**Product**
A tool changing robot arm with a tool magazine, for horizontal boring mills with size 50 spindles. A boring-mill builder will deliver it with its machines, 20 a year. Its customers now change heavy tools by hand and crane, with the spindle idle.

**Goals**
- Store at least 140 tools of up to 30 kg, each up to 180 mm across, side by side. A full magazine averages 12 kg a tool.
- Swap the used tool for the next one in a single visit to the spindle.
- Swing half a turn in 2.5 s or less.
- Carry 165 kg at the tool flange, so that heavier attachments can follow.
- Drop no tool when air or power fails.
- Give the operator one hand-over place, 0.8 to 1.05 m high, that can be removed without tools.

**Limits**
- Magazine up to 3.5 m high; everything that stands on the floor within 2.6 m of the arm's vertical axis.
- At least 180° round the arm left open.
- Spindle nose up to 2.2 m from that axis, 1.2 to 1.6 m above the floor.
- Heaviest lift on site: 1.5 t.
- Build cost up to €130,000, without the control cabinet.

**Must fit**
- Holders to DIN 69871 size 50: gauge diameter 69.85 mm, flange 97.5 mm, drive slots 25.7 mm.
- Tool flange to ISO 9409-1-125-6-M10.
- 400 V three-phase, 2.5 kW on average; air at 6 bar.

**Environment**
- Coolant mist and chips: IP54.
- Shipped and stored down to −20 °C.

**Making**
We build and service the arm ourselves. Our shop welds, cuts and bends sheet, machines, grinds and assembles. Regular suppliers offer castings in all common metals, forgings, mouldings, extrusions, gears, springs, heat treatment, plating, electronics and drive components.

**Design reasoning**

**What the far pocket asks of the arm**

I start with links of 1,075 mm from shoulder to elbow, and 225 up and 1,280 along from elbow to wrist: 1,075 + 1,300 = 2,375 mm of reach from the shoulder. The shoulder stands 1,080 above the floor and 312 off the vertical axis.

The top shelf is at 3,025. To lift a tool out there, the wrist must be about 2.27 m from the shoulder. The spindle at 2.2 m, approached from the side, asks about 2.0 m. So the magazine sets the arm's length.

**Where 140 tools go**

Tools of 180 mm need a pitch of about 197: pockets 6° apart on a radius of 1,882.

| Option | At the brief's limits | Result |
|---|---|---|
| Chain magazine | 140 × 0.197 = 27.6 m of driven chain | A second machine to build; loses on cost |
| Straight wall, 7 tiers of 20 | End pocket 2.65 m from the axis; the wrist would have to be 2.7 m from the shoulder | Needs a floor track |
| Curved rack, 5 tiers | 28 × 6° = 168°, plus 27° for feet and table | Leaves 165° open |
| Curved rack, 7 tiers | 20 × 6° = 120°, plus 27° | Leaves 213° open |

The last one wins: four bays, seven shelves, five pockets a shelf. A table with one more pocket, 925 high, stands at one end and comes off by two wing screws.

**Keeping pockets where they were taught**

A pocket is 72 wide with a mouth of 66, so the taper only passes when the holder is raised; the arm lifts it by 25. Its radial play is (72 − 69.85)/2 = 1.08 mm. A locator in the drive slot keeps the holder clocked; its nose stands 0.3 mm from the slot's floor.

An inner column carries 35 tools. At 30 kg each, 268 mm off its middle, they bend it with 2.8 kN m: about 38 MPa through the tapped flange of a 100 × 100 H section. Stiffness matters more. Between an empty rack and one full of 12 kg tools, I estimate that a free column's top leans 3.2 mm, and 1.9 with 50 × 50 × 4 tubes between the column heads. Taught half full, tied columns stay within the pocket's play and free ones do not. But a full rack leans toward the arm, which brings the holder onto the locator after 0.3 mm. The locator must be set back by more than 0.95 − 0.3 = 0.65 mm.

**Holding up a stretched arm**

With 165 kg at the flange, I estimate 9.9 kN m at the shoulder. Its reducer is rated at 4.9.

- A counterweight 0.6 m behind the shoulder would need about 1,060 kg. That takes the arm past the 1.5 t lift.
- Three nested springs in a swinging housing do it with about 130 kg. At 76° of lean they pull 22 + 0.083 × 160 = 35 kN on a lever of 177 mm: 6.2 kN m.

**Six joints, two motor sizes**

Bought servo motors of 30 and 10 N m drive bought cycloidal reducers, which carry the links on their own bearings. Ratings are the lesser of reducer and motor × ratio × 0.85.

| Joint | Ratio | Needs, kN m | Rated / peak, kN m |
|---|---|---|---|
| J1 swing | 162 | inertia, about 3,100 kg m² | 4.0 / 10 |
| J2 shoulder | 201 | 4.3 after the springs, at less than full lean (estimate) | 4.9 / 12.25 |
| J3 elbow | 185 | 1,619 N × 1.51 m + 1.2 own weight = 3.6 | 4.7 / 11.75 |
| J4 roll | 120 | 1,619 N × 0.215 m = 0.35 | 1.0 / 2.5 |
| J5 bend | 120 | 0.35 | 1.0 / 2.5 |
| J6 turn | 91.5 | one 30 kg tool 271 off axis: 0.08 | 0.6 / 1.5 |

The wrist's reserve might let later attachments put their centre up to 366 mm beyond the flange: J4 and J5 then bear 1,619 N × 0.581 m = 0.94 kN m besides the hand's own weight, and J2 an estimated 4.86. That nearly uses up all three ratings, so hand and arm must be weighed and these sums redone before anyone is promised the 366.

J1 is held to 115°/s for the sake of its stop. It reaches this in about 0.6 s at peak torque, so half a turn takes 180/115 + 0.6 = 2.2 s.

**Wrist motors at the elbow**

Three motors weigh 35 kg. At the wrist they would add about 0.42 kN m to J3. I put them at the elbow and drive the wrist through three concentric shafts, with mitre gears beyond. The price is more gears and seals.

**Two tools in one visit**

One gripper would have to go back to the rack between tools. Two stand at 45° to either side of the flange axis. Ribs on their fingers enter the holder's groove, so shape carries the weight. A spring in each gripper keeps it closed without air, and every motor has a brake. Open fingers reach 78 mm from the tool's centre; a neighbour of full width begins at 107.

**Cables through joints that turn**

The loom rises through J1 in a steel tube of 82 bore with a plastic liner, and lies in a wide coil below. Outside, it loops past J2 and J3. J4 and J6 turn ±360°, so signals and air cross them in bought rotary feed-throughs. A short plugged line crosses J5.

**When a joint overruns**

Small buffers soften a touch. Behind them, a part is sacrificed. On J2 and J3 an aluminium tube of 44 × 4 folds at an estimated 113 kN. At 115°/s J2 would bring 5.4 kJ and fold 48 mm, just before the balancer's springs close at 51. Three millimetres are too few on an estimate, and a thicker wall would push harder on the lug, the pin and the reducer's bearings. So J2 is held to 100°/s: 5.4 × (100/115)² = 4.1 kJ, which folds 36 mm.

J1 turns more than once round, so its soft 52 mm pin tips a lever over and bends against it. The pin takes an estimated 8.1 kJ. At 130°/s and full load J1 would bring 8.0; at 115°/s it brings 8.0 × (115/130)² = 6.3. A pin of 56 mm would give a like reserve at 130°/s, but push a quarter harder on lever, horns and turret. Both speed limits are set in the amplifiers, where no program of moves can raise them.

**What each piece is made of**

| Pieces | Material | Process | What it asks of the shape |
|---|---|---|---|
| Shelves, floor ties, pedestal plates | S235 | laser | flat outlines; threads added after |
| Columns | S235 | sawn flats, welded | stiffeners between the flanges |
| Shelf brackets, 700 a year | cast iron | sand casting | draft to both sides, three milled faces |
| Base, turret, upper arm, housings | ductile iron | sand casting | open cores, machined seats |
| Forearm, gripper adapter | A356-T6 | sand casting | thick washers or deep seats under screws |
| Spur gears | 42CrMo4 | turned (the largest laser-cut), hobbed | hardened teeth, ground bores |
| Mitre gears | 16MnCr5 | turned, milled | one piece with their shanks |
| Balancer springs | spring steel | hot-coiled | ground ends, opposite hands |
| Locators | C45 | laser, hardened | chamfer as lead-in |
| Crush tubes | 6063-T6 | turned | even wall |

The cost aim settles two things. Rack plates are cut without tooling, and motors, reducers, grippers and feed-throughs are bought, since 20 arms a year cannot repay their development.

**Building and servicing it**

The arm is built beside its pedestal: base and turret, upper arm, elbow, forearm with wrist, gripper, loom, balancer. Two screws in the balancer's back jack the springs while its pins are fitted. On site the rack goes up first: columns, floor ties, brackets, head tubes, shelves, locators. The arm is then lifted by four M16 points onto the anchored pedestal, from the open side. Grease nipples lie under the hub caps, encoder batteries change from outside, and the wrist line unplugs at both ends.

**Check against the brief**

- 140 tools, 180 across: met; 4 × 7 × 5 pockets at 197 pitch, plus one on the table. 30 kg in every pocket: to be tested, as the shelves will sag.
- Full rack at 12 kg a tool: missed as drawn; 0.95 mm either way fits the pocket's 1.08 but not the locator's 0.3. To be tested once the locator is set back. A heavier set must be taught again.
- One-visit swap: met, with two grippers.
- Half turn in 2.5 s: to be tested; 2.2 s estimated.
- 165 kg: to be tested; J2 has the least reserve.
- No dropped tools: to be tested.
- Hand-over place: met, 925 mm high and removed without tools. The table comes off by two wing screws. Two more, of M8, join the post's floor tie to the end column; with these out, post and tie slide out by hand and leave two loose pads. The clearance round these screws can shift the table's pocket by more than its play, so it must be taught anew each time the table is put back.
- Height: met, 3,111 mm over the lifting eyes; tools on the top shelf may stand up to 475 mm above it. Floor radius: met, 2,285 mm. Open angle: met, 213°.
- Spindle at 2.2 m, 1.2 to 1.6 m high: met for reach; the wrist needs about 2.0 of its 2.375 m, from a shoulder 1.08 m up. With this gripper J5 must stay within about ±110° of its ±125°, or the gripper can meet the wrist.
- Lift: to be weighed; about 1,090 kg plus the gripper.
- Holders, flange, 400 V and 6 bar: met; pockets of 72 for the 69.85 taper, finger ribs for the 97.5 flange, keys of 25 in the 25.7 slots, six M10 on a 125 circle, and motors and grippers bought for this supply. 2.5 kW average: to be tested.
- IP54 and −20 °C: to be tested.
- Cost: not costed, and to be added up from suppliers' prices against the €130,000 before release; served by the bought drives and untooled rack plates.

Weak spots still open: the loom's outer loops flex on 85 and 73 mm where some 150 would be usual, because the clamps leave no more room. The clamps must move to allow wider loops, or the loom needs cables rated for these radii; then their life needs a test. All overrun figures await a drop test.

design.py (build123d, millimetres) builds the pieces and their assembly, and ends with product, the parts list, where each made piece names the folder of its shop programs. Its other words: bodies: what moves as one, the first standing still; joins: how the copies of a body hold; joints: a tree, each at 0 in the pose drawn; stops: copies that meet at the end of a range; loops: pins that close a linkage; couples: gears, screws, belts and cables; followers: pushed along until they touch; springs: their two ends; order: each copy with the way it comes from, and how far; show: about six seconds of the product at work; stands: false if it is held, hung or bolted down; mounted: what a wall, door or bench holds; carries: the load of its use; yearly: how many are made in a year; spec: the ratings, loads, sizes and flows of such a product; drives: what moves each axis; tools: tool points with their payload; harnesses: wires and cables with their ends, holds and runs, cut to length; tolerances: datums, sizes and fits that matter, by piece. Part 1 of 6:

FILE: design.py
"""Robotic tool changer: a six-axis 165 kg arm with a double gripper inside a 140-pocket rack."""
import math
from collections import defaultdict, namedtuple
from contextlib import contextmanager
from functools import cache

from build123d import *


# Axes
PEDESTAL_H = 410
SHOULDER_X, SHOULDER_Z = 312, 670
UPPER_ARM = 1075
ELBOW_RISE = 225
FOREARM = 1280
HAND = 215
SWING, LEAN = 133.5, 12
RANGES = {"J1": (-185, 185), "J2": (-60, 76), "J3": (-79, 180)}  # from the zero marks: heading 180, upper arm upright, forearm square to it

# Rack
BAY = 30
COLUMN_ANGLES = range(60, 181, BAY)
COLUMN_R, COLUMN_W, COLUMN_TOP = 2100, 100, 3030
TIERS = (525, 925, 1325, 1725, 2125, 2525, 3025)
SHELF_IN, SHELF_OUT, SHELF_T = 1825, 2115, 12
POCKET_R, POCKET_ANGLES = 1882, range(3, BAY, 6)
POCKET_D, POCKET_MOUTH = 72, 66  # DIN 69871 size 50: the flange rests, and the 69.85 taper passes the mouth only when lifted by 25
HOLDER_FLANGE, HOLDER_VEE, HOLDER_SLOT, HOLDER_SLOT_R = 97.5, 86.25, 25.7, 37.7  # DIN 69871 size 50; the flanks of its 60 degree groove would meet at HOLDER_VEE

# Balancer
TRUNNION_X, BALANCER_Y, TRUNNION_Z = -279, 130, 590
CRANK = 177

# Gears: module, teeth
SWING_WHEEL, SWING_PINION = (2.5, 135), (2.5, 25)
WRIST_PAIRS = {"J4": ((2, 72), (2, 24)), "J5": ((2, 72), (2, 24)), "J6": ((2, 70), (2, 26))}
HAND_WHEEL = (2, 52)
BACKLASH = 0.16
RATIOS = {"J1": 30, "J2": 201, "J3": 185, "J4": 40, "J5": 40, "J6": 34}  # of the reducers alone

# Fits and fasteners. The arm's cap screws are class 12.9; they and the balancer rod's threads are set with thread locker.
PLAY, PRESS, BUSH_PRESS, RING_PRESS, DOWEL_PRESS, LEAD_IN = 0.06, 0.03, 0.09, 0.01, 0.02, 0.8
PITCH = {3: 0.5, 4: 0.7, 5: 0.8, 6: 1, 8: 1.25, 10: 1.5, 12: 1.75, 16: 2, 20: 2.5, 24: 3}
CLEAR = {3: 3.4, 4: 4.5, 5: 5.5, 6: 6.6, 8: 9, 10: 11, 12: 13.5, 16: 17.5, 20: 22}
HEAD = {3: 5.5, 4: 7, 5: 8.5, 6: 10, 8: 13, 10: 16, 12: 18, 16: 24, 20: 30}
SOCKET = {3: 2.5, 4: 3, 5: 4, 6: 5, 8: 6, 10: 8, 12: 10, 16: 14, 20: 17}
DRILL_POINT, HSS_POINT = 140, 118
KEY_W, KEY_L, LONG_KEY_L, KEY_SEAT = 6, 25, 36, 3.5  # DIN 6885 A for shafts of 20; the tubes carry a like torque and take the same key
Circlip = namedtuple("Circlip", "d t groove")
CROSS_CIRCLIP, IDLER_CIRCLIP = Circlip(49.5, 1.75, 1.85), Circlip(55, 2, 2.15)  # DIN 472 for bores of 47 and 52
NECK_CIRCLIP = Circlip(57, 2, 2.15)  # DIN 471 for a shaft of 60
Bush = namedtuple("Bush", "bore d length collar t")
LEVER_BUSH, TRUNNION_BUSH = Bush(20, 26, 20, 32, 3), Bush(40, 48, 40, 58, 5)  # ISO 4379 F
BASE_WASHER, FOREARM_WASHER = (37, 21, 3), (30, 13, 6)  # ISO 7089 and DIN 7349: outside, bore, thickness
END_WASHERS = {12: (40, 13.5, 12), 6: (24, 6.6, 5)}
STOP_D, STOP_L, STOP_OUT, OVERRUN = 40, 100, 44, 1  # the dogs of J1 to J3 meet their buffers this many degrees beyond the ranges
BUFFER_D, BUFFER_H, BUFFER_OUT, BUFFER_RECESS = 20, 10, 2, 23  # a buffer only softens a touch: squeezed by a fifth, it lies safe in its recess
# In an overrun of J2 or J3 a tube folds up, and is then renewed. It stops J2 before the balancer's springs are solid
CRUSH_D, CRUSH_WALL, CRUSH_FLOOR, CRUSH_STUD, CRUSH_CAP_H, CRUSH_SPIGOT, CRUSH_REACH = 44, 4, 4, 16, 12, 6, {"J2": 100, "J3": 65}
PORT_D, DRAIN_D, PORT_THREAD = 10, 14, 13  # ports for DIN 71412 nipples and DIN 906 plugs
PORT_PITCH, PORT_PLUG_L = {PORT_D: 1, DRAIN_D: 1.5}, {PORT_D: 8, DRAIN_D: 10}
Cord = namedtuple("Cord", "d width depth")
THICK_CORD, THIN_CORD = Cord(3, 4.1, 2.3), Cord(2.4, 3, 1.8)  # O-rings and their grooves: squeezed 23 and 25 %
MOUNT_H, MOUNT_FLOOR, TIE_AT = 11, 4, 10  # saddles for cable ties

X, Y, Z = Vector(1, 0, 0), Vector(0, 1, 0), Vector(0, 0, 1)
CUT, KEEP = Mode.SUBTRACT, Mode.INTERSECT


# Features. Sketches across x are drawn in (y, z), across y in (x, z), across z in (x, y).

def level(axis, at):
    return {"x": Plane.YZ.offset(at), "y": Plane.XZ.offset(-at), "z": Plane.XY.offset(at)}[axis]


def polar(r, angle, about=(0, 0)):
    return about[0] + r * math.cos(math.radians(angle)), about[1] + r * math.sin(math.radians(angle))


def circle_of(pcd, count, start=0, about=(0, 0)):
    return [polar(pcd / 2, start + k * 360 / count, about) for k in range(count)]


def grid(us, vs):
    return [(u, v) for u in us for v in vs]


def around(centre, spots):
    return [(centre[0] + u, centre[1] + v) for u, v in spots]


def grown(span, by):
    return span[0] - by, span[1] + by


def both(half):
    """An outline from its half above the first axis."""
    return [*half, *((p[0], -p[1], *p[2:]) for p in reversed(half) if p[1])]


def oblong(u0, u1, v0, v1, r=0):
    return [(u0, v0, r), (u1, v0, r), (u1, v1, r), (u0, v1, r)]


def square(side, r=0, about=(0, 0)):
    return oblong(about[0] - side / 2, about[0] + side / 2, about[1] - side / 2, about[1] + side / 2, r)


def clipped(width, height, corner, r=0):
    u, v = width / 2, height / 2
    return both([(u, v - corner, r), (u - corner, v, r), (corner - u, v, r), (-u, v - corner, r)])


def outline(points):
    """A sketch through corners (u, v) or (u, v, radius)."""
    if not isinstance(points, list):
        return points
    clockwise = sum(p[0] * q[1] - q[0] * p[1] for p, q in zip(points, points[1:] + points[:1])) < 0
    with BuildSketch(mode=Mode.PRIVATE) as sketch:
        Polygon(*[p[:2] for p in (points[::-1] if clockwise else points)], align=None)
        for p in points:
            if len(p) > 2 and p[2]:
                fillet(sketch.vertices().sort_by_distance((p[0], p[1], 0))[0], p[2])
    return sketch.sketch


def slab(axis, points, start, end, mode=Mode.ADD, taper=0):
    way = {"x": X, "y": Y, "z": Z}[axis] * math.copysign(1, end - start)
    extrude(level(axis, start) * outline(points), abs(end - start), dir=way, taper=taper, mode=mode)


def block(x0, x1, y0, y1, z0, z1, mode=Mode.ADD):
    slab("z", oblong(x0, x1, y0, y1), z0, z1, mode)


def turned(axis, profile, at=(0, 0), mode=Mode.ADD):
    """A profile of (diameter, place along the axis[, radius]) revolved about an axis through at."""
    origin = level(axis, 0).from_local_coords(at)
    along, across = {"x": (X, Y), "y": (Y, -Z), "z": (Z, -X)}[axis]
    plane = Plane(origin, across, across.cross(along))
    revolve(plane * outline([(p[0] / 2, *p[1:]) for p in profile]), Axis(origin, along), mode=mode)


def rod(axis, d, start, end, at=(0, 0), mode=Mode.ADD, bore=0):
    turned(axis, [(bore, start), (d, start), (d, end), (bore, end)], at, mode)


def facing(point, way, across=None):
    """The place at a point whose z runs along way."""
    way = Vector(way)
    return Plane(Vector(point), across or (X if abs(way.X) < 0.5 else Z), way).location


# Machined features are listed in tables: kind, mouths, the way out of the metal, diameter and depth.
Cut = namedtuple("Cut", "kind points out d depth point", defaults=[DRILL_POINT])


def cut(kind, side, at, spots, d, depth=0):
    """kind: face, seat (with a lead-in), bore, spot (flat counterbore), groove, sink, hole, ream, tap or port. side: "+x" to "-z"."""
    out = {"x": X, "y": Y, "z": Z}[side[1]] * (1 if side[0] == "+" else -1)
    return Cut(kind, [level(side[1], at).from_local_coords(s) for s in spots], out, d, depth)


def zero_mark(side, at, spot):
    """One lies on each side of a joint. A two-pin gauge enters both at the joint's zero, where the encoder is set"""
    return cut("ream", side, at, [spot], 6, 8)


def radial(kind, axis, at, r, angle, d, depth, about=(0, 0)):
    """A hole in a round face, aimed at its axis."""
    mouth, centre = (level(axis, at).from_local_coords(p) for p in (polar(r, angle, about), about))
    return Cut(kind, [mouth], (mouth - centre).normalized(), d, depth, HSS_POINT)


def stop_seats(joint, about, r, d, y, sweep):
    """The seats of two crush tubes that face a round dog, which sweeps between two angles about an axis along y."""
    seats = []
    for s, angle in zip((-1, 1), sorted(sweep)):
        angle += s * OVERRUN
        x, z = polar(d / 2 + CRUSH_REACH[joint], angle + 90 * s, polar(r, angle, about))
        u, v = polar(1, angle - 90 * s)
        seats.append(Cut("tap", [Vector(x, y, z)], Vector(u, 0, v), 16, CRUSH_STUD + 4))
    return seats


def stop_lugs(seats, corners):
    """An outline at each of two seats, from corners that are given behind the seat and outward from the joint."""
    lugs = [[seat.points[0] - seat.out * behind + seat.out.cross(Y) * s * outward for behind, outward in corners] for s, seat in zip((-1, 1), seats)]
    return [[(p.X, p.Z, 2) for p in lug] for lug in lugs]


def tap_drill(d):
    return round(d - PITCH[d] + 0.001, 1)


def cut_profile(kind, d, depth, angle):
    tip = 0.5 / math.tan(math.radians(angle / 2))
    if kind == "tap":
        core, drilled = tap_drill(d), depth + 2 * PITCH[d]
        return [(0, 0), (d, 0), (d, -depth), (core, -depth), (core, -drilled), (0, -drilled - core * tip)]
    if kind == "port":
        return [(0, 0), (d, 0), (d, -PORT_THREAD), (d - PORT_PITCH[d], -PORT_THREAD), *cut_profile("hole", d - PORT_PITCH[d], depth, angle)[2:]]
    if kind == "seat":
        return [(0, 0), (d + 2 * LEAD_IN, 0), (d, -LEAD_IN), (d, -depth), (0, -depth)]
    if kind == "sink":
        return [(0, 0), (d, 0), (0, -d / 2)]
    return [(0, 0), (d, 0), (d, -depth), (0, -depth - (d * tip if kind in ("hole", "ream") else 0))]


def machine(cuts):
    tools = []
    for c in cuts:
        if c.kind != "face":
            with BuildPart(mode=Mode.PRIVATE) as tool:
                turned("z", cut_profile(c.kind, c.d, c.depth, c.point))
            tools += [tool.part.moved(facing(p, c.out)) for p in c.points]
    add(tools, mode=CUT)


# Turned pieces: the outside and the bore, each as (diameter, z) with z rising.
Round = namedtuple("Round", "outside bore", defaults=[()])


def sleeve(d, length, start=0, edge=0.5):
    return [(d - 2 * edge, start), (d, start + abs(edge)), (d, start + length - abs(edge)), (d - 2 * edge, start + length)]


def seal_lead(d, end):
    """The 20 degree cone by which a shaft enters an oil seal (DIN 3760)."""
    less = round(0.04 * d + 1.8)
    return [(d, end - 1.4 * less), (d - less, end)]


def lathe(shape):
    bore = shape.bore or [(0, shape.outside[0][1]), (0, shape.outside[-1][1])]
    turned("z", [*shape.outside, *reversed(bore)])


# Sheet pieces: thickness, the face that stays flat, flanges (from, to, straight length, angle; the face lies to the left).
Sheet = namedtuple("Sheet", "t face flanges radius")


def flange_plane(p, q):
    along = (Vector(*q) - Vector(*p)).normalized()
    return Plane(Vector(*q), along.cross(Z), -along)


def fold(sheet):
    slab("z", sheet.face, 0, sheet.t)
    for p, q, straight, angle in sheet.flanges:
        centre, radii = (0, sheet.t + sheet.radius), (sheet.t + sheet.radius, sheet.radius)
        ends = [polar(r, angle - 90, centre) for r in radii]
        with BuildSketch(mode=Mode.PRIVATE) as section:
            with BuildLine():
                for r in radii:
                    CenterArc(centre, r, -90, angle)
                Polyline(ends[0], polar(straight, angle, ends[0]), polar(straight, angle, ends[1]), ends[1])
                Line((0, 0), (0, sheet.t))
            make_face()
        extrude(flange_plane(p, q) * section.sketch, math.dist(p, q), dir=flange_plane(p, q).z_dir)


def pitch_radius(gear):
    return gear[0] * gear[1] / 2


def tip_d(gear):
    return gear[0] * (gear[1] + 2)


def half_gap(module, r, radius):
    """Half the angle of a 20 degree involute gap at a radius; r is the pitch radius."""
    rolls = [math.acos(min(1, r * math.cos(math.radians(20)) / q)) for q in (radius, r)]
    return math.degrees((math.pi * module / 2 + BACKLASH) / (2 * r) + math.tan(rolls[0]) - rolls[0] - math.tan(rolls[1]) + rolls[1])


def teeth(gear, start, end):
    """Cuts the gaps of a 20 degree involute gear; a tooth stands on +x."""
    (module, count), r = gear, pitch_radius(gear)
    base, root, tip = r * math.cos(math.radians(20)), r - 1.25 * module, r + 1.05 * module
    foot = max(base, root)
    with BuildSketch(mode=Mode.PRIVATE) as gap:
        with BuildLine():
            for side in (1, -1):
                ThreePointArc(*[polar(q, side * half_gap(module, r, q)) for q in (foot, r, tip)])
                if foot > root:
                    Line(polar(root, side * half_gap(module, r, root)), polar(foot, side * half_gap(module, r, foot)))
            for q in (root, tip):
                ThreePointArc(polar(q, half_gap(module, r, q)), (q, 0), polar(q, -half_gap(module, r, q)))
        make_face()
    gaps = [Pos(0, 0, start) * Rot(0, 0, (k + 0.5) * 360 / count) * gap.face() for k in range(count)]
    extrude(gaps, end - start, dir=Z, mode=CUT)


def keyway_top(d, width):
    return d / 2 + 0.4 * width + 0.3


def keyway(d, width, start, end):
    block(0, keyway_top(d, width), -width / 2, width / 2, start, end, CUT)


def keyseat(d, middle, length):
    with BuildSketch(level("x", d / 2 - KEY_SEAT), mode=Mode.PRIVATE) as seat:
        with Locations((0, middle)):
            SlotOverall(length, KEY_W, rotation=90)
    extrude(seat.sketch, KEY_W, mode=CUT)


def fitted_key(d, width, start, end):
    slab("x", oblong(-width / 2 + 0.01, width / 2 - 0.01, start, end, 0.45 * width), 0, d / 2 + 0.4 * width)


def seal_line(circles, grow=0, blend=10):
    """The line of an O-ring that is laid round several bores, each given as (centre, radius); the first lies on the origin."""
    (_, hub), *lobes = circles
    breaks = []
    with BuildSketch(mode=Mode.PRIVATE) as line:
        with BuildLine():
            for centre, radius in lobes:
                far, heading = math.hypot(*centre), math.degrees(math.atan2(centre[1], centre[0]))
                spread = math.degrees(math.acos(((hub + blend) ** 2 + far ** 2 - (radius + blend) ** 2) / (2 * (hub + blend) * far)))
                touches = {s: (Vector(centre) * (blend - grow) + Vector(polar(hub + blend, heading + s * spread)) * (radius + grow)) / (radius + blend) for s in (1, -1)}
                for s, touch in touches.items():
                    RadiusArc(touch, polar(hub + grow, heading + s * spread), s * (blend - grow))
                ThreePointArc(touches[1], polar(far + radius + grow, heading), touches[-1])
                breaks = sorted([*breaks, heading - spread, heading + spread])
            for start, end in zip(breaks[1::2], [*breaks[2::2], breaks[0] + 360]):
                CenterArc((0, 0), hub + grow, start, end - start)
        make_face()
    return line.sketch


def seal_groove(axis, circles, face):
    slab(axis, seal_line(circles, THIN_CORD.width / 2) - seal_line(circles, -THIN_CORD.width / 2), face, face + THIN_CORD.depth, CUT)


O = [(0, 0)]


# Rack. A column's frame has x outward from the cell's centre.
HALF = COLUMN_W / 2
FLANGE_T, WEB_T = 10, 6  # the section of HEB 100, welded from flats
COLUMN_BACK = COLUMN_R + COLUMN_W
FOOT_Z, FOOT_T = 20, 16
FOOT_TOP = FOOT_Z + FOOT_T
FOOT = oblong(1818, 2215, -120, 120, 28)
LEVELLERS = grid((1865, 2155), (-92, 92))
TIE_SCREWS = grid((1950, 2062), (-103, 103))
FOOT_ANCHORS = grid((2006,), (-70, 70))  # the site's M12 anchors draw the foot down on its levelling screws and lock them
FOOT_CUTS = [cut("tap", "+z", FOOT_T, LEVELLERS, 16, FOOT_T + 5), cut("hole", "+z", FOOT_T, TIE_SCREWS, CLEAR[8], FOOT_T + 1)]
PAD_W, PAD_T = 55, 12
GUSSET = [(1840, 0), (COLUMN_R, 0), (COLUMN_R, 303), (1840, 127)]
GUSSET_T = 5
GUSSET_SLOPE = math.degrees(math.atan2(GUSSET[2][1] - GUSSET[3][1], GUSSET[2][0] - GUSSET[3][0]))
GUSSET_ROOF = Sheet(GUSSET_T, oblong(0, 124.5, -HALF, HALF), [((124.5, -HALF), (124.5, HALF), 307.5, 90 - GUSSET_SLOPE)], 6)
EYE_W, EYE_HOLE, EYE_RISE = 78, 58, 42
STIFFENER_DROP = 65
# A square tube ties each two column heads together, under the top shelf. Its mitred ends reach in between the flanges and lie on the head plates.
# So tied, the top leans 1.9 between an empty rack and one full of 12 kg tools. Taught with the rack half full, the pockets stay within their 1 of play.
BEAM_R, BEAM_Z, BEAM_W, BEAM_WALL, BEAM_GAP, HEAD_PLATE_T = 2078, 2951, 50, 4, 5, 10
BEAM_HALF = BEAM_R * math.tan(math.radians(BAY / 2)) - BEAM_GAP
HEAD_SCREWS = grid((2132, 2156), (28,))
HEAD_PLATE_CUTS = [cut("tap", "+z", HEAD_PLATE_T, HEAD_SCREWS, 8, HEAD_PLATE_T + 3)]
BEAM_SCREWS = [polar(y, s * (BAY / 2 - 90), polar(x, s * BAY / 2)) for x, y in HEAD_SCREWS for s in (-1, 1)]
BEAM_CUTS = [cut("hole", "-z", 0, BEAM_SCREWS, CLEAR[8], BEAM_WALL + 2), cut("hole", "+z", BEAM_W, BEAM_SCREWS, 16, BEAM_WALL + 2)]  # the heads pass the upper wall
LEDGE_DROP, LEDGE = 142, (18, 10)
JACK_SCREWS, JACK_HEAD = grid((-LEDGE[0] / 2,), (-31, 31)), 5.3  # each bracket stands on their heads, which set its height and level
LEDGE_CUTS = [cut("tap", "+z", 0, JACK_SCREWS, 8, LEDGE[1] + 3)]
BRACKET_L, BRACKET_H, BRACKET_T, BRACKET_RIB = 170, 122, 12, 10
BRACKET_SCREWS = grid((-31, 31), (-36, -102))
SHELF_SCREW_R, SHELF_SCREW_Y = (1960, 2045), 29
BRACKET_CUTS = [
    cut("face", "+x", 0, O, 400), cut("hole", "+x", 0, BRACKET_SCREWS, 12, BRACKET_T + 3), cut("face", "-z", -BRACKET_H, O, 400),
    cut("face", "+z", 0, O, 400), cut("tap", "+z", 0, grid([r - COLUMN_R for r in SHELF_SCREW_R], (-SHELF_SCREW_Y, SHELF_SCREW_Y)), 10, BRACKET_T + 5),
    cut("spot", "-x", -BRACKET_T - 8, BRACKET_SCREWS, 20, 10),
]
COLUMN_CUTS = [cut("tap", "-x", COLUMN_R, [(y, tier - SHELF_T + z) for tier in TIERS for y, z in BRACKET_SCREWS], 10, FLANGE_T + 4)]
LOCATOR_L, LOCATOR_T, LOCATOR_PIN_AT, LOCATOR_SCREW, LOCATOR_LEAD = 40, 8, 6, 18, 3
LOCATOR_DOWEL = 31
LOCATOR = both([(0, HOLDER_SLOT / 2 - 0.35, 5), (LOCATOR_L, HOLDER_SLOT / 2 - 0.35, 5)])
LOCATOR_PIN_D, LOCATOR_PIN_SHANK, LOCATOR_PIN_DROP = 10, 5, 19
LOCATOR_PIN = Round([(1, -LOCATOR_PIN_DROP), (LOCATOR_PIN_D, 9 - LOCATOR_PIN_DROP), (LOCATOR_PIN_D, 0), (LOCATOR_PIN_SHANK + PRESS, 0), *sleeve(LOCATOR_PIN_SHANK + PRESS, LOCATOR_T - 0.5)[2:]])
LOCATOR_CUTS = [cut(kind, "+z", LOCATOR_T, [(x, 0)], d, LOCATOR_T + 1)
                for kind, x, d in (("hole", LOCATOR_SCREW, CLEAR[6]), ("ream", LOCATOR_DOWEL, 6), ("ream", LOCATOR_PIN_AT, LOCATOR_PIN_SHANK))]
LOCATOR_R = POCKET_R + HOLDER_SLOT_R + 0.3
NOTCH_W, NOTCH_BACK = 30, 50  # in the pocket's back, for the locator's pin
SHELF_CUTS = [cut("tap", "+z", SHELF_T, [polar(LOCATOR_R + LOCATOR_SCREW, a - BAY / 2) for a in POCKET_ANGLES], 6, SHELF_T + 3),
              cut("ream", "+z", SHELF_T, [polar(LOCATOR_R + LOCATOR_DOWEL, a - BAY / 2) for a in POCKET_ANGLES], 6 - DOWEL_PRESS, SHELF_T + 2)]
TIE_T = 8
TIE = both([(1885, 417), (2065, 465)])
TIE_WINDOWS = [oblong(1932, 1998, a, b, 6) for a, b in ((-385, -160), (-120, 120), (160, 385))]
TIE_CUTS = [cut("tap", "+z", TIE_T, [polar(math.hypot(x, y), math.degrees(math.atan2(y, x)) - math.copysign(BAY / 2, y)) for x, y in TIE_SCREWS], 8, TIE_T + 4)]
RAIL_R, RAIL_W, RAIL_H, RAIL_WALL, RAIL_L = 2038, 40, 20, 3, 800

# The side table and its post, in the frame of the last column.
POST_AT, POST_W, POST_WALL = (2028, 778), 80, 4
POST_TOP = TIERS[1] - 2 * SHELF_T
POST_FOOT = [(POST_AT[0] + u, 772 + v, r) for u, v, r in clipped(208, 108, 12, 2)]
POST_LEVELLERS, POST_TIE_SCREWS = grid((1951, 2105), (797,)), grid((1968, 2088), (735,))
POST_FOOT_CUTS = [cut("tap", "+z", FOOT_T, POST_LEVELLERS, 16, FOOT_T + 5), cut("hole", "+z", FOOT_T, POST_TIE_SCREWS, CLEAR[8], FOOT_T + 1)]
POST_SCREW = (SHELF_SCREW_R[1], POST_AT[1])
POST_CAP_CUTS = [cut("tap", "+z", SHELF_T, [POST_SCREW], 10, SHELF_T + 4)]
TABLE_TIE = [(1930, 85), (2100, 85), (2110, 755), (1952, 755)]
TABLE_TIE_WINDOWS = [oblong(x, 2068, y, y + 126, 6) for x, y in ((1960, 160), (1966, 332), (1972, 504))]
TABLE_TIE_CUTS = [cut("tap", "+z", TIE_T, [p for p in TIE_SCREWS if p[1] > 0] + POST_TIE_SCREWS, 8, TIE_T + 4)]
TABLE = [(1922, 1), (2085, 1), (2085, 66, 5), (2150, 66), (2150, 756), (2078, 756, 5), (2078, 815), (1922, 815)]
TABLE_POCKET = (1972, 418)
TABLE_SCREWS, WING_SCREW_L = [(SHELF_SCREW_R[1], SHELF_SCREW_Y), POST_SCREW], 25
TABLE_FEET = grid((1943, 2128), (104, 734))
TABLE_FOOT = Round(sleeve(25, 36, edge=1))
TABLE_FOOT_CUTS = [cut("tap", "+z", 36, O, 6, 14)]
HANDLE_AT, HANDLE_Y, HANDLE_SPAN, HANDLE_H, HANDLE_D, HANDLE_BEND = grid((2036,), (160, 664)), 20, 122, 30, 10, 14
HANDLE_PLATE, HANDLE_PLATE_T, HANDLE_PLATE_SCREWS = oblong(-84, 84, -32, 32, 6), 5, grid((-75, 75), (-23, 23))
HANDLE_SCREWS = grid((-HANDLE_SPAN / 2, HANDLE_SPAN / 2), (HANDLE_Y,))  # from under the plate
HANDLE_PLATE_CUTS = [c for side, at, spots, d in (("+z", HANDLE_PLATE_T, HANDLE_PLATE_SCREWS, 5), ("-z", 0, HANDLE_SCREWS, 6))
                     for c in (cut("hole", side, at, spots, CLEAR[d], HANDLE_PLATE_T + 1), cut("sink", side, at, spots, 2.25 * d))]
GRIP_D, GRIP_WAIST, GRIP_L, GRIP_RIBS = 18, 14, 92, 5
HANDLE_CUTS = [cut("tap", "-z", 0, grid((-HANDLE_SPAN / 2, HANDLE_SPAN / 2), (0,)), 6, 12)]
TABLE_CUTS = [
    cut("tap", "+z", SHELF_T, [(TABLE_POCKET[0] + LOCATOR_R - POCKET_R + LOCATOR_SCREW, TABLE_POCKET[1])], 6, SHELF_T + 3),
    cut("ream", "+z", SHELF_T, [(TABLE_POCKET[0] + LOCATOR_R - POCKET_R + LOCATOR_DOWEL, TABLE_POCKET[1])], 6 - DOWEL_PRESS, SHELF_T + 2),
    cut("hole", "+z", SHELF_T, TABLE_FEET, CLEAR[6], SHELF_T + 2),
    cut("tap", "+z", SHELF_T, [p for at in HANDLE_AT for p in around(at, HANDLE_PLATE_SCREWS)], 5, SHELF_T + 2),
]

# Pedestal
FLOOR_PLATE, PLATE_T, ANCHOR_AT = 800, 20, (-375, -125, 125, 375)
TOP_PLATE = oblong(-363, 363, -370, 370, 5)
WALL_AT, WALL_T = 330, 15
WALL_H = PEDESTAL_H - 2 * PLATE_T
WALL = oblong(-WALL_AT, WALL_AT, -WALL_H / 2, WALL_H / 2)
WALL_WINDOW = oblong(-250, 250, -120, 120, 40)  # reaches the inner welds
PANEL, PANEL_T, PANEL_SCREWS = oblong(-292, 292, -163, 163, 3), 2, grid((-278, 0, 278), (-147, 147))
WALL_CUTS = [cut("tap", "+z", WALL_T, PANEL_SCREWS, 5, WALL_T + 2)]
BASE_BOLTS = grid((-272, 272), (-232, 232)) + grid((-232, 232), (-272, 272))
BASE_PINS = grid((-312,), (-207, 207))
TOP_PLATE_CUTS = [cut("tap", "+z", PLATE_T, BASE_BOLTS, 20, PLATE_T + 6), cut("ream", "+z", PLATE_T, BASE_PINS, 16 - DOWEL_PRESS, PLATE_T + 3)]
BOLT_PAD = square(110, 10, (255, 255))  # doubles the top plate under the arm's screws
BOLT_PAD_CUTS = [cut("tap", "+z", PLATE_T, [p for p in BASE_BOLTS if min(p) > 0], 20, PLATE_T + 6)]


def pierce(spots, d, thickness):
    with BuildSketch(mode=Mode.PRIVATE) as holes:
        with Locations(*spots):
            Circle(d / 2)
    extrude(holes.sketch, thickness, mode=CUT)


def pocket_sketch():
    with BuildSketch(mode=Mode.PRIVATE) as pocket:
        Circle(POCKET_D / 2)
        Rectangle(POCKET_D, POCKET_MOUTH, align=(Align.MAX, Align.CENTER))
        RectangleRounded(NOTCH_BACK, NOTCH_W, 4, align=(Align.MIN, Align.CENTER))
    return pocket.sketch


def make_column_face():
    with BuildPart() as face:
        block(COLUMN_R, COLUMN_R + FLANGE_T, -HALF, HALF, FOOT_TOP, COLUMN_TOP)
        machine(COLUMN_CUTS)
    return face.part


def make_column_back():
    with BuildPart() as back:
        block(COLUMN_BACK - FLANGE_T, COLUMN_BACK, -HALF, HALF, FOOT_TOP, COLUMN_TOP)
    return back.part


def make_column_web():
    with BuildPart() as web:
        block(COLUMN_R + FLANGE_T, COLUMN_BACK - FLANGE_T, -WEB_T / 2, WEB_T / 2, FOOT_TOP, COLUMN_TOP)
    return web.part


def make_stiffener():
    with BuildPart() as stiffener:
        block(FLANGE_T - HALF, HALF - FLANGE_T, WEB_T / 2, HALF, 0, WEB_T)
    return stiffener.part


def make_head_plate():
    with BuildPart() as plate:
        block(COLUMN_R + FLANGE_T, COLUMN_BACK - FLANGE_T, WEB_T / 2, HALF, 0, HEAD_PLATE_T)
        machine(HEAD_PLATE_CUTS)
    return plate.part


def make_tie_beam():
    with BuildPart() as beam:
        for wall, mode in ((0, Mode.ADD), (BEAM_WALL, CUT)):
            slab("y", square(BEAM_W - 2 * wall, 2 * BEAM_WALL - wall, (BEAM_R, BEAM_W / 2)), *grown((-BEAM_HALF, BEAM_HALF), BEAM_W), mode)
        slab("z", both([polar(reach, BAY / 2, (BEAM_R, BEAM_HALF)) for reach in (-BEAM_W, BEAM_W)]), -1, BEAM_W + 1, KEEP)
        machine(BEAM_CUTS)
    return beam.part


def make_lifting_eye():
    with BuildPart() as eye:
        with BuildSketch():
            Rectangle(EYE_W, EYE_RISE, align=(Align.CENTER, Align.MAX))
            Circle(EYE_W / 2)
            Circle(EYE_HOLE / 2, mode=CUT)
        extrude(amount=FLANGE_T)
    return eye.part


def make_foot_plate():
    with BuildPart() as foot:
        slab("z", FOOT, 0, FOOT_T)
        pierce(FOOT_ANCHORS, 14, FOOT_T)
        pierce([(2000, 0)], 20, FOOT_T)  # vents the gusset
        machine(FOOT_CUTS)
    return foot.part


def make_floor_pad():
    with BuildPart() as pad:
        slab("z", square(PAD_W, 4), 0, PAD_T)
    return pad.part


def make_gusset_side():
    with BuildPart() as side:
        slab("z", [*GUSSET[:3], (*GUSSET[3], GUSSET_ROOF.radius)], 0, GUSSET_T)
    return side.part


def make_gusset_roof():
    with BuildPart() as roof:
        fold(GUSSET_ROOF)
    return roof.part


def make_ledge():
    with BuildPart() as ledge:
        block(-LEDGE[0], 0, -HALF, HALF, -LEDGE[1], 0)
        machine(LEDGE_CUTS)
    return ledge.part


def bracket_body(stock=0):
    """An angle with a middle rib; its cast faces draw 1 mm toward each side."""
    def section(y, draw):
        out, wall = stock + (draw if stock else 0), BRACKET_T + draw
        return level("y", y) * outline([(out, out), (-BRACKET_L - draw, out), (-BRACKET_L - draw, -wall), (-wall, -wall, 5), (-wall, -BRACKET_H - out), (out, -BRACKET_H - out)])

    def rib(y, draw):
        return level("y", y) * outline([(-5, -5), (2 - BRACKET_L - draw, -5), (2 - BRACKET_L - draw, -34 - draw), (-28, -100 - draw), (-5, -118 - draw)])

    with BuildPart() as body:
        loft([section(-HALF, 0), section(0, 1), section(HALF, 0)], ruled=True)
        loft([rib(-BRACKET_RIB / 2, 0), rib(0, 0.3), rib(BRACKET_RIB / 2, 0)], ruled=True)
    return body.part


def make_shelf_bracket():
    with BuildPart() as bracket:
        add(bracket_body())
        machine(BRACKET_CUTS)
    return bracket.part


def make_shelf():
    with BuildPart() as shelf:
        with BuildSketch():
            Circle(SHELF_OUT)
            Circle(SHELF_IN, mode=CUT)
            Polygon((2, 0), polar(2 * SHELF_OUT, -BAY / 2, (2, 0)), polar(2 * SHELF_OUT, BAY / 2, (2, 0)), align=None, mode=KEEP)
            with PolarLocations(COLUMN_R + HALF, 2, -BAY / 2, 2 * BAY):
                RectangleRounded(COLUMN_W + 26, COLUMN_W + 32, 6, mode=CUT)
        extrude(amount=SHELF_T)
        for angle in POCKET_ANGLES:
            extrude(Rot(0, 0, angle - BAY / 2) * Pos(POCKET_R, 0) * pocket_sketch(), SHELF_T, mode=CUT)
        pierce([polar(SHELF_SCREW_Y, s * (BAY / 2 - 90), polar(r, s * BAY / 2)) for r in SHELF_SCREW_R for s in (-1, 1)], 12, SHELF_T)
        machine(SHELF_CUTS)
    return shelf.part


def make_locator():
    """Enters the holder's drive slot and keeps it clocked; the holder comes down over the chamfer."""
    with BuildPart() as locator:
        slab("z", LOCATOR, 0, LOCATOR_T)
        chamfer(locator.edges().group_by(Axis.Z)[-1], LOCATOR_LEAD)
        machine(LOCATOR_CUTS)
    return locator.part


def make_locator_pin():
    """Hangs from the locator's nose into the pocket's notch, behind the holder's taper."""
    with BuildPart() as pin:
        lathe(LOCATOR_PIN)
    return pin.part


def make_floor_tie():
    with BuildPart() as tie:
        slab("z", TIE, 0, TIE_T)
        for window in TIE_WINDOWS:
            slab("z", window, 0, TIE_T, CUT)
        machine(TIE_CUTS)
    return tie.part


def make_tie_rail():
    with BuildPart() as rail:
        with BuildSketch(Plane.XZ):
            RectangleRounded(RAIL_W, RAIL_H, 2 * RAIL_WALL)
            RectangleRounded(RAIL_W - 2 * RAIL_WALL, RAIL_H - 2 * RAIL_WALL, RAIL_WALL, mode=CUT)
        extrude(amount=RAIL_L / 2, both=True)
    return rail.part


def make_table_tie():
    with BuildPart() as tie:
        slab("z", TABLE_TIE, 0, TIE_T)
        for window in TABLE_TIE_WINDOWS:
            slab("z", window, 0, TIE_T, CUT)
        machine(TABLE_TIE_CUTS)
    return tie.part


def make_post():
    with BuildPart() as post:
        slab("z", square(POST_W, 2 * POST_WALL, POST_AT), FOOT_TOP, POST_TOP)
        slab("z", square(POST_W - 2 * POST_WALL, POST_WALL, POST_AT), FOOT_TOP, POST_TOP, CUT)
    return post.part


def make_post_foot():
    with BuildPart() as foot:
        slab("z", POST_FOOT, 0, FOOT_T)
        pierce([POST_AT], 20, FOOT_T)  # vents the post
        machine(POST_FOOT_CUTS)
    return foot.part


def make_post_cap():
    with BuildPart() as cap:
        slab("z", square(POST_W, 2 * POST_WALL, POST_AT), 0, SHELF_T)
        machine(POST_CAP_CUTS)
    return cap.part


def make_table():
    with BuildPart() as table:
        slab("z", TABLE, 0, SHELF_T)
        extrude(Pos(*TABLE_POCKET) * pocket_sketch(), SHELF_T, mode=CUT)
        pierce(TABLE_SCREWS, 12, SHELF_T)
        machine(TABLE_CUTS)
    return table.part


def make_table_foot():
    with BuildPart() as foot:
        lathe(TABLE_FOOT)
        machine(TABLE_FOOT_CUTS)
    return foot.part


def make_handle():
    half = HANDLE_SPAN / 2
    with BuildPart() as handle:
        with BuildLine(Plane.XZ):
            FilletPolyline((-half, 0), (-half, HANDLE_H), (half, HANDLE_H), (half, 0), radius=HANDLE_BEND)
        with BuildSketch():
            with Locations((-half, 0)):
                Circle(HANDLE_D / 2)
        sweep()
        machine(HANDLE_CUTS)
    return handle.part


def make_handle_plate():
    with BuildPart() as plate:
        slab("z", HANDLE_PLATE, 0, HANDLE_PLATE_T)
        machine(HANDLE_PLATE_CUTS)
    return plate.part


def make_handle_grip():
    waists = [(GRIP_L * (k / GRIP_RIBS - 0.5), GRIP_WAIST / 2) for k in range(GRIP_RIBS + 1)]
    with BuildPart() as grip:
        with BuildSketch():
            with BuildLine():
                for a, b in zip(waists, waists[1:]):
                    ThreePointArc(a, ((a[0] + b[0]) / 2, GRIP_D / 2), b)
                Polyline(waists[0], *grid((-GRIP_L / 2, GRIP_L / 2), (HANDLE_D / 2 - 0.2,)), waists[-1])
            make_face()
        revolve(axis=Axis.X)
    return grip.part


def make_wing_screw(d):
    with BuildPart() as screw:
        lathe(Round([(d, -WING_SCREW_L), (d, 0), (20, 0), (20, 4), (16, 6), (14, 26, 3)]))
        slab("x", [(-5, 10), (5, 10), (26, 24, 6), (22, 42, 7), (0, 23), (-22, 42, 7), (-26, 24, 6)], -3, 3)
    return screw.part


def make_floor_plate():
    with BuildPart() as plate:
        slab("z", square(FLOOR_PLATE, 5), 0, PLATE_T)
        pierce([p for p in grid(ANCHOR_AT, ANCHOR_AT) if max(map(abs, p)) == ANCHOR_AT[-1]], 18, PLATE_T)
    return plate.part


def make_pedestal_side():
    with BuildPart() as wall:
        slab("z", oblong(-WALL_AT - 5, WALL_AT + 5, -WALL_H / 2, WALL_H / 2), 0, WALL_T)
    return wall.part


def make_pedestal_front():
    with BuildPart() as wall:
        slab("z", WALL, 0, WALL_T)
        slab("z", WALL_WINDOW, 0, WALL_T, CUT)
        machine(WALL_CUTS)
    return wall.part


def make_pedestal_panel():
    with BuildPart() as panel:
        slab("z", PANEL, 0, PANEL_T)
        pierce(PANEL_SCREWS, CLEAR[5], PANEL_T)
    return panel.part


def make_bolt_pad():
    with BuildPart() as pad:
        slab("z", BOLT_PAD, 0, PLATE_T)
        machine(BOLT_PAD_CUTS)
    return pad.part


def top_plate_body(stock=0):
    with BuildPart() as body:
        slab("z", TOP_PLATE, 0, PLATE_T + stock)
    return body.part


def make_top_plate():
    with BuildPart() as plate:
        add(top_plate_body())
        machine(TOP_PLATE_CUTS)
    return plate.part


# Servo motors: the flange face on z = 0, the shaft toward -z
Motor = namedtuple("Motor", "side length flange pilot pcd screw thread shaft reach key end_screw cap cap_h")
MAIN_MOTOR = Motor(174, 195, 18, 130, 200, 12, 26, 32, 58, 10, 12, 84, 28)
WRIST_MOTOR = Motor(130, 157, 12, 110, 145, 8, 15, 19, 45, 6, 6, 80, 34)
MOTOR_COLLAR, MOTOR_SOCKET = 8, 14


def motor_screws(motor, about=(0, 0)):
    return circle_of(motor.pcd, 4, 45, about)


def motor_seat(motor, side, at, about):
    return [cut("seat", side, at, [about], motor.pilot + PLAY, 7), cut("tap", side, at, motor_screws(motor, about), motor.screw, motor.thread)]


def motor_sockets(motor):
    """Diameter and height along the motor of the power and the encoder socket."""
    return (26, motor.length - 75), (16, motor.length - 22)


def octagon(flats, r=2):
    return clipped(flats, flats, flats * (1 - math.tan(math.pi / 8)) / 2, r)


def make_motor_case(motor):
    with BuildPart() as case:
        slab("z", clipped(motor.side, motor.side, 8), 0, motor.flange)
        slab("z", octagon(motor.side), motor.flange, motor.length)
        lathe(Round(sleeve(motor.pilot, 8, -6, LEAD_IN)))
        rod("z", motor.pilot + 1, -4.4, -1.4, mode=CUT, bore=motor.pilot - 3.2)
        for d, z in motor_sockets(motor):
            rod("y", d, motor.side / 2 - 1, motor.side / 2 + MOTOR_SOCKET, (0, z))
        rod("z", motor.side - 14, 20, motor.length, mode=CUT)
        rod("z", 2 * motor.shaft + 14, 4, 20, mode=CUT)
        rod("z", motor.shaft + 8 + PLAY, -6, 4, mode=CUT)
        pierce(motor_screws(motor), CLEAR[motor.screw], motor.flange)
    return case.part


def make_motor_stator(motor):
    d, bore, end = motor.side - 14, 0.55 * motor.side + 1.5, motor.length - 50
    with BuildPart() as stator:
        turned("z", [(bore + 6, 22, 4), (d - 10, 22, 4), (d - 10, 36), (d, 36), (d, end - 14), (d - 10, end - 14), (d - 10, end, 4), (bore + 6, end, 4),
                     (bore + 6, end - 14), (bore, end - 14), (bore, 36), (bore + 6, 36)])
    return stator.part


def make_motor_rotor(motor):
    with BuildPart() as rotor:
        lathe(Round(sleeve(motor.shaft, motor.reach, -motor.reach, LEAD_IN)))
        rod("z", motor.shaft + 8, -MOTOR_COLLAR, motor.length - 2)
        rod("z", 0.55 * motor.side, 36, motor.length - 64)
        rod("z", motor.side - 44, motor.length - 28, motor.length - 23)  # the brake's friction disc
        rod("z", 10, motor.length - 2, motor.length + 18)
        fitted_key(motor.shaft, motor.key, 3 - motor.reach, -MOTOR_COLLAR - 3)
        rod("z", motor.end_screw, -motor.reach, 28 - motor.reach, mode=CUT)
    return rotor.part


def make_motor_brake(motor):
    end = motor.length
    with BuildPart() as brake:
        rod("z", motor.side - 14, end - 48, end, bore=motor.shaft + 10)
        rod("z", 2 * motor.shaft + 14, end - 48, end - 32, mode=CUT)
        rod("z", motor.side - 40, end - 28.2, end - 22.8, mode=CUT)
    return brake.part


def make_motor_encoder(motor):
    with BuildPart() as encoder:
        rod("z", 62, motor.length, motor.length + 26)
        rod("z", 10 + PLAY, motor.length, motor.length + 19, mode=CUT)
    return encoder.part


def make_motor_cap(motor):
    top = motor.length + 6 + motor.cap_h
    with BuildPart() as cap:
        slab("z", octagon(motor.side), motor.length, motor.length + 6)
        slab("z", octagon(motor.cap), motor.length + 6, top)
        slab("z", octagon(motor.cap - 6), motor.length, top - 3, CUT)
    return cap.part


def make_ring(d, bore, width):
    """A bearing ring, bush or washer."""
    with BuildPart() as ring:
        lathe(Round(sleeve(d, width, edge=0.3), sleeve(bore, width, edge=-0.3)))
    return ring.part


def make_oil_seal(d, bore, width):
    room = d - bore
    with BuildPart() as seal:
        turned("z", [(bore + a * room, b * width) for a, b in ((0.2, 0), (1, 0), (1, 1), (0.75, 1), (0.75, 0.3), (0.4, 0.3), (0.35, 0.95), (0.2, 0.95), (-0.12, 0.7), (0.2, 0.3))])
    return seal.part


def make_pressed_seal(size):
    return make_oil_seal(size[0] + 0.3, *size[1:])


def make_o_ring(bore, cord):
    with BuildPart() as ring:
        Torus((bore + cord) / 2, cord / 2)
    return ring.part


def make_laid_o_ring(circles):
    line = seal_line(circles).face().outer_wire()
    with BuildPart() as ring:
        with BuildSketch(Plane(line @ 0, Z, line % 0)):
            Circle(THIN_CORD.d / 2)
        sweep(path=line)
    return ring.part


def make_bearing_ring(size, outer):
    bore, d, width = size
    middle, step = (bore + d) / 2, (d - bore) / 8
    race = [(middle, 0), (middle, 0.3 * width), (middle + step, 0.5 * width), (middle, 0.7 * width), (middle, width)]
    with BuildPart() as ring:
        lathe(Round(sleeve(d, width, edge=0.3), [(q + 0.1, z) for q, z in race]) if outer else Round(race, sleeve(bore, width, edge=-0.3)))
    return ring.part


# Cycloidal reducers: the carrier's face on z = 0
Reducer = namedtuple("Reducer", "flange front back body end carrier bore case_holes case_screw sunk out_holes out_screw cranks sun face_ring")
SWING_MOTOR_ANGLE = -81
SWING_RV = Reducer(424, 6, 93, 424, 80, 330, 140, circle_of(390, 16, SWING_MOTOR_ANGLE)[2:-1], 12, 50, circle_of(270, 12, 15), 16, 230, 140, 200)
ARM_RV = Reducer(325, 8, 38, 270, 92, 250, 30, circle_of(298, 16, 11.25), 12, 13, circle_of(200, 12, 15), 16, 136, 30, 150)
ROLL_RV = Reducer(224, 7, 43, 180, 88, 166, 62, circle_of(202, 12, 15), 10, 24, circle_of(142, 8, 22.5), 10, 0, 0, 100)
BEND_RV = Reducer(208, 5, 25, 165, 56, 148, 34, circle_of(188, 12, 15), 8, 0, circle_of(120, 8, 22.5), 10, 0, 0, 136)
TURN_RV = Reducer(200, 4, 24, 140, 52, 126, 34, circle_of(174, 6, 30), 10, 11, circle_of(104, 6, 45), 10, 0, 0, 0)
DISC_Z, DISC_T, THROW, PINS, GREASE_WAY = (38, 54), 14, 1.5, 40, 42
MAIN_BEARING_W, OIL_SEAL_W, SUN_WEB, SUN_COLLAR = 12, 6, 26, (30, 34)
FLUTE_D, FLUTE_DEPTH = 14, 3  # in the rim of J4's case, between its screws
STEM_D, STEM_WAY, STEMS = 12, 12.5, grid((-72,), (-9, 9))  # the gripper's signals and air pass J4's carrier in two stems, between its screws
ROLL_FEED_TAPS = cut("tap", "+z", ROLL_RV.end, circle_of(144, 3), 5, 10)


def main_bearing_heights(rv):
    return rv.front + OIL_SEAL_W + 2, rv.end - MAIN_BEARING_W


def case_ring(rv):
    """Bore and height of the case's O-ring: round its spigot, or in its back if it has none."""
    return (rv.body - 2 * THICK_CORD.depth, rv.back + 7) if rv.body < rv.flange else (rv.carrier + 28, rv.back - THICK_CORD.depth + THICK_CORD.d / 2)


def face_groove(bore, start):
    rod("z", bore + THICK_CORD.d + THICK_CORD.width, start, start + THICK_CORD.depth, mode=CUT, bore=bore + THICK_CORD.d - THICK_CORD.width)

def make_reducer_case(rv):
    ring, ring_z = case_ring(rv)
    with BuildPart() as case:
        lathe(Round(sleeve(rv.flange, rv.back - rv.front, rv.front, LEAD_IN)))
        if rv.body < rv.flange:
            lathe(Round(sleeve(rv.body, rv.end - rv.back + 2, rv.back - 2, LEAD_IN)))
            rod("z", rv.body + 1, ring_z - THICK_CORD.width / 2, ring_z + THICK_CORD.width / 2, mode=CUT, bore=ring)
        else:
            face_groove(ring, rv.back - THICK_CORD.depth)
        rod("z", rv.carrier + 1, 0, 120, mode=CUT)
        rod("z", rv.carrier + 8, rv.front, rv.front + OIL_SEAL_W, mode=CUT)
        for z in main_bearing_heights(rv):
            rod("z", rv.carrier + 8, z, z + MAIN_BEARING_W, mode=CUT)
        if rv.cranks:
            with BuildSketch(level("z", DISC_Z[0])):
                with PolarLocations(rv.carrier / 2 + 1, PINS):
                    Circle(4)
            extrude(amount=DISC_Z[1] + DISC_T - DISC_Z[0] - 0.5)
        if rv is ROLL_RV:
            pierce(circle_of(rv.flange + FLUTE_D - 2 * FLUTE_DEPTH, len(rv.case_holes)), FLUTE_D, rv.back)
        pierce(rv.case_holes, CLEAR[rv.case_screw] if rv.sunk else rv.case_screw, rv.back)
        if rv.sunk:
            pierce(rv.case_holes, HEAD[rv.case_screw] + 1, rv.front + rv.sunk)
    return case.part


def make_reducer_carrier(rv):
    with BuildPart() as carrier:
        lathe(Round(sleeve(rv.carrier, rv.end, 0, LEAD_IN)))
        if rv.cranks:
            rod("z", rv.carrier + 1, DISC_Z[0] - 1, DISC_Z[1] + DISC_T + 1, mode=CUT)
            for at in circle_of(rv.cranks + 12, 3, 60):
                rod("z", 48, DISC_Z[0] - 1, DISC_Z[1] + DISC_T + 1, at)
            for at in circle_of(rv.cranks, 3):
                rod("z", 26, 18, rv.end, at, CUT)
            rod("z", GREASE_WAY, 0, DISC_Z[0], mode=CUT)
        else:
            rod("z", rv.bore + 9, SUN_COLLAR[0] - PLAY, SUN_COLLAR[1] + PLAY, mode=CUT)
        rod("z", rv.bore + 0.1, 10 if rv is TURN_RV else 0, rv.end, mode=CUT)
        if rv.face_ring:
            face_groove(rv.face_ring, 0)
        if rv is ROLL_RV:
            pierce(STEMS, STEM_WAY, rv.end)
            machine([ROLL_FEED_TAPS._replace(kind="spot")])
        if rv.sunk:
            pierce(rv.out_holes, rv.out_screw, 2 * rv.out_screw)
        else:
            machine([cut("hole", "+z", rv.end, rv.out_holes, CLEAR[rv.out_screw], rv.end), cut("spot", "+z", rv.end, rv.out_holes, HEAD[rv.out_screw] + 1, 11)])
    return carrier.part


def make_reducer_disc(rv):
    """Its lobes are drawn just clear of the pins."""
    r = rv.carrier / 2 - 3.5 - THROW
    with BuildPart() as disc:
        with BuildSketch():
            Circle(r)
            Circle(rv.bore / 2 + 4, mode=CUT)
            with PolarLocations(r + 2, PINS - 1):
                Circle(5, mode=CUT)
            with Locations(*circle_of(rv.cranks, 3)):
                Circle(21, mode=CUT)
            with Locations(*circle_of(rv.cranks + 12, 3, 60)):
                Circle(27, mode=CUT)
        extrude(amount=DISC_T)
    return disc.part


def make_reducer_crank(rv):
    with BuildPart() as crank:
        rod("z", 26, 18, rv.end + 2)
        for z, throw in zip(DISC_Z, (THROW, -THROW)):
            rod("z", 42, z, z + DISC_T, (throw, 0))
        rod("z", rv.cranks - rv.sun - 1, rv.end + 2, rv.end + 12)  # the planet gear
    return crank.part


def make_arm_input(motor_at):
    """The sun gear of J2 or J3, keyed on the shaft of a motor whose flange lies motor_at from the carrier's face."""
    start, end = motor_at - MAIN_MOTOR.reach - 1, motor_at - MOTOR_COLLAR
    with BuildPart() as gear:
        rod("z", ARM_RV.sun, 12, ARM_RV.end + 15)
        rod("z", 56, ARM_RV.end + 15, end)
        machine([cut("seat", "+z", end, O, MAIN_MOTOR.shaft, end - start)])
        turned("z", [(0, 12), (HEAD[12] + 1, 12), (HEAD[12] + 1, start - SUN_WEB), (CLEAR[12], start - SUN_WEB), (CLEAR[12], start), (0, start)], mode=CUT)
        keyway(MAIN_MOTOR.shaft, MAIN_MOTOR.key, start, end)
    return gear.part


def make_swing_input():
    low, top = SWING_GEAR_Z - DECK_Z, SWING_GEAR_Z + SWING_GEAR_W - DECK_Z
    with BuildPart() as gear:
        rod("z", SWING_RV.sun, TUBE_BEARINGS[0] - DECK_Z, top, bore=TUBE_D + 14)
        rod("z", SWING_RV.sun + 14, low - 6, low, bore=TUBE_D + 14)
        block(SWING_RV.sun / 2 - 4, keyway_top(SWING_RV.sun, SWING_KEY) - 0.3, 0.01 - SWING_KEY / 2, SWING_KEY / 2 - 0.01, low, top - 1)
        for z in TUBE_BEARINGS:
            rod("z", TUBE_BEARING[1] - RING_PRESS, z - DECK_Z, z - DECK_Z + TUBE_BEARING[2], mode=CUT)
    return gear.part


def make_roll_input():
    start = ROLL_FACE - SHAFTS["J4"].end - SOCKET_GAP
    end = start + SOCKET_L
    with BuildPart() as gear:
        rod("z", ROLL_RV.bore, 20, start - 6, bore=48)
        rod("z", 76, start - 6, end, bore=48)
        rod("z", ROLL_RV.bore + 8, *SUN_COLLAR, bore=48)
        machine([cut("seat", "+z", end, O, SHAFTS["J4"].d, SOCKET_L)])
        keyway(SHAFTS["J4"].d, KEY_W, start, end)
    return gear.part


def make_hollow_input(start, end):
    """The input shaft of J5 or J6, which takes a mitre's keyed shank."""
    with BuildPart() as gear:
        lathe(Round(sleeve(BEND_RV.bore, end - start, start), sleeve(STUB_D, end - start, start, -0.5)))
        rod("z", BEND_RV.bore + 8, *SUN_COLLAR, bore=STUB_D + 8)
        keyway(STUB_D, KEY_W, start, end)
    return gear.part


# Standard parts

def hexagon(flats):
    return circle_of(flats / math.cos(math.pi / 6), 6)


def make_screw(d, length):
    """ISO 4762"""
    with BuildPart() as screw:
        turned("z", [(0, -length), (d, -length), (d, 0), (HEAD[d], 0), (HEAD[d], d), (0, d)])
        slab("z", hexagon(SOCKET[d]), 0.45 * d, d, CUT)
    return screw.part


def make_sunk_screw(d, length):
    """ISO 10642"""
    with BuildPart() as screw:
        turned("z", [(0, -length), (d, -length), (d, -0.62 * d), (2.24 * d, 0), (0, 0)])
        slab("z", hexagon(0.6 * d), -0.4 * d, 0, CUT)
    return screw.part


def make_bolt(d, length, flats, head):
    """ISO 4017"""
    with BuildPart() as bolt:
        rod("z", d, -length, 0)
        slab("z", hexagon(flats), 0, head)
    return bolt.part


def make_set_screw(d, length):
    """ISO 4026"""
    with BuildPart() as screw:
        rod("z", d, -length, 0)
        slab("z", hexagon(d / 2), -d / 2, 0, CUT)
    return screw.part


def make_collar_bush(size):
    """ISO 4379 F; the collar stands on z = 0."""
    with BuildPart() as bush:
        lathe(Round([*sleeve(size.d, size.length, size.t - size.length)[:2], (size.d, 0), *sleeve(size.collar, size.t, edge=0.3)], sleeve(size.bore, size.length, size.t - size.length, -0.5)))
    return bush.part


def make_shoulder_screw():
    """ISO 7379, 20 x 50 with M16; the shoulder stands on z = 0."""
    top = STOP_SHOULDER
    with BuildPart() as screw:
        lathe(Round([(16, -22), (16, 0), (20 - PLAY, 0), (20 - PLAY, top), *sleeve(30, 14, top)]))
        slab("z", hexagon(10), top + 6, top + 14, CUT)
    return screw.part


def make_buffer():
    with BuildPart() as buffer:
        lathe(Round([(6, -10), (6, 0), (BUFFER_D, 0), (BUFFER_D, BUFFER_H, 2)]))
    return buffer.part


def make_nut(d, flats, height):
    with BuildPart() as nut:
        slab("z", hexagon(flats), 0, height)
        pierce(O, d, height)
    return nut.part


def make_washer(d, bore, thickness):
    with BuildPart() as washer:
        rod("z", d, 0, thickness, bore=bore)
    return washer.part


def make_dowel(d, length):
    with BuildPart() as dowel:
        lathe(Round(sleeve(d, length)))
    return dowel.part


def make_diamond_dowel():
    """Its relieved head locates across the line of the two dowels only."""
    with BuildPart() as dowel:
        lathe(Round(sleeve(16, 50)))
        for s in (1, -1):
            slab("z", [(-9, s * 1.5), (0, s * 6.5), (9, s * 1.5), (9, s * 9), (-9, s * 9)], 16, 50, CUT)
    return dowel.part


def make_cross_key():
    """DIN 6885 B, tight in its open seat."""
    with BuildPart() as key:
        block(0, KEY_W, *grown((-KEY_W / 2, KEY_W / 2), RING_PRESS), 0, HAND_WHEEL_W)
    return key.part


def make_key(length):
    with BuildPart() as key:
        with BuildSketch(Plane.YZ):
            SlotOverall(length, KEY_W, rotation=90)
        extrude(amount=KEY_W)
    return key.part


def make_circlip(size):
    with BuildPart() as clip:
        with BuildSketch():
            Circle(size.d / 2)
            with Locations((0.9, 0)):
                Circle(size.d / 2 - 3.5, mode=CUT)
            with PolarLocations(size.d / 2 - 3.6, 2, -20, 80):
                Circle(2.8)
                Circle(1.25, mode=CUT)
            Rectangle(size.d, 10, align=(Align.MIN, Align.CENTER), mode=CUT)
        extrude(amount=size.t)
    return clip.part


def make_shaft_circlip(size):
    with BuildPart() as clip:
        with BuildSketch():
            with Locations((-1.3, 0)):
                Circle(size.d / 2 + 4.5)
            with PolarLocations(size.d / 2 + 4, 2, -9, 36):
                Circle(3.5)
                Circle(1.25, mode=CUT)
            Circle(size.d / 2, mode=CUT)
            Rectangle(size.d, 4, align=(Align.MIN, Align.CENTER), mode=CUT)
        extrude(amount=size.t)
    return clip.part


def make_hood_post():
    with BuildPart() as post:
        slab("z", hexagon(5.5), 0, HOOD_POST)
        rod("z", 3, -6, 0)
        rod("z", 3, HOOD_POST - 7, HOOD_POST, mode=CUT)
    return post.part


def make_grommet(hole, bore, wall, lip):
    with BuildPart() as grommet:
        half = [(hole, 0, 0), (hole + 2 * lip, 0, 0.4 * lip), (hole + 2 * lip, lip, 0.4 * lip), (bore, lip, 0.2 * lip)]
        turned("z", [*half, *((d, -wall - z, r) for d, z, r in reversed(half))])
    return grommet.part


def make_tie_mount():
    """The bundle runs along x."""
    with BuildPart() as mount:
        slab("z", oblong(-15, 15, -7, 7, 2), 0, MOUNT_H)
        for s in (1, -1):
            block(s * TIE_AT - 2.5, s * TIE_AT + 2.5, -7, 7, MOUNT_H - 5, MOUNT_H - 2.5, CUT)
        machine([cut("hole", "+z", MOUNT_H, O, CLEAR[5], MOUNT_H), cut("spot", "+z", MOUNT_H, O, 9.5, MOUNT_H - MOUNT_FLOOR)])
    return mount.part


def make_grease_nipple():
    with BuildPart() as nipple:
        lathe(Round([(PORT_D - 1.2, -5.5), (PORT_D, -4.9), (PORT_D, 0), (6, 3), (4.9, 4.4), (4.9, 5.8), (6.5, 6.8), (6.5, 7.9), (3.2, 10.5)], [(0, -5.5), (0, 10), (2, 10), (2, 10.5)]))
        with BuildSketch():
            RegularPolygon(5.5, 6, major_radius=False, rotation=30)
        extrude(amount=3)
        with Locations((0, 0, 9.6)):
            Sphere(0.9)
        rod("z", 2.5, -5.5, 3, mode=CUT)
    return nipple.part


def make_taper_plug(d):
    """DIN 906; the thread is drawn plain."""
    with BuildPart() as plug:
        rod("z", d, -PORT_PLUG_L[d], 0)
        slab("z", hexagon(d / 2), -PORT_PLUG_L[d] / 2, 0, CUT)
    return plug.part


# Base: the origin lies on J1 in the mounting face, the connector box toward +x.
BASE_FLANGE, BASE_FLANGE_T, BASE_TOP, DECK_Z, BASE_ROOF = clipped(712, 610, 36, 6), 35, 195, 192, 165
BASE_CONE = [(0, 20), (582, 20), (580, BASE_FLANGE_T + 2), (470, 158, 10), (468, BASE_TOP), (0, BASE_TOP)]
BASE_ROOM = [(0, 0), (556, 0), (553, 32), (434, BASE_ROOF, 12), (0, BASE_ROOF)]
BASE_NECK, BASE_NECK_H = oblong(100, 340, -197, 197), 168
BASE_HORN = [(272, 92, 6), (360, 92), (360, 269), (338, 269, 6), (308, 199), (272, 199, 6)]
BASE_HORN_H = 202
BASE_TUNNEL, BASE_TUNNEL_H = oblong(120, 380, -178, 178), 150
BASE_WALL, BASE_SILL = (346, 360), 24  # joins the horns and frames the tunnel's mouth
BASE_RELIEFS = [oblong(-186, 186, 288, 320), oblong(-186, 186, -320, -288)]  # blind, so that the base stands on a closed rim
BASE_STOP_PAD = [(oblong(-348, -270, -102, 102, 5), 54), (oblong(-303, -240, -101, 101, 5), 74)]  # each step's outline and height
BASE_RECESSES = [oblong(-275, 275, 302, 320), oblong(-275, 275, -320, -302)]  # they leave a land at each corner
TUBE_D, TUBE_BORE, TUBE_FOOT, TUBE_TOP, TUBE_BEARING, TUBE_SEAL = 100, 82, 102, 345, (100, 125, 13), (120, 95, 12)
TUBE_BEARINGS = (212, 309)  # the lower one stands on the tube's collar and carries the centre gear
TUBE_JOURNAL = TUBE_D - 0.02  # slides into the inner rings, which no anvil would reach; their outer rings are pressed into the gear
BOX_X, BOX_Z, BOX_HALF, BOX_HALF_H, BOX_T, BOX_WALL, GASKET_T = 432, 105, 269, 97, 2, 16, 3
BOX_DEPTH = BOX_X - BOX_T - BASE_WALL[1] - 2 * GASKET_T
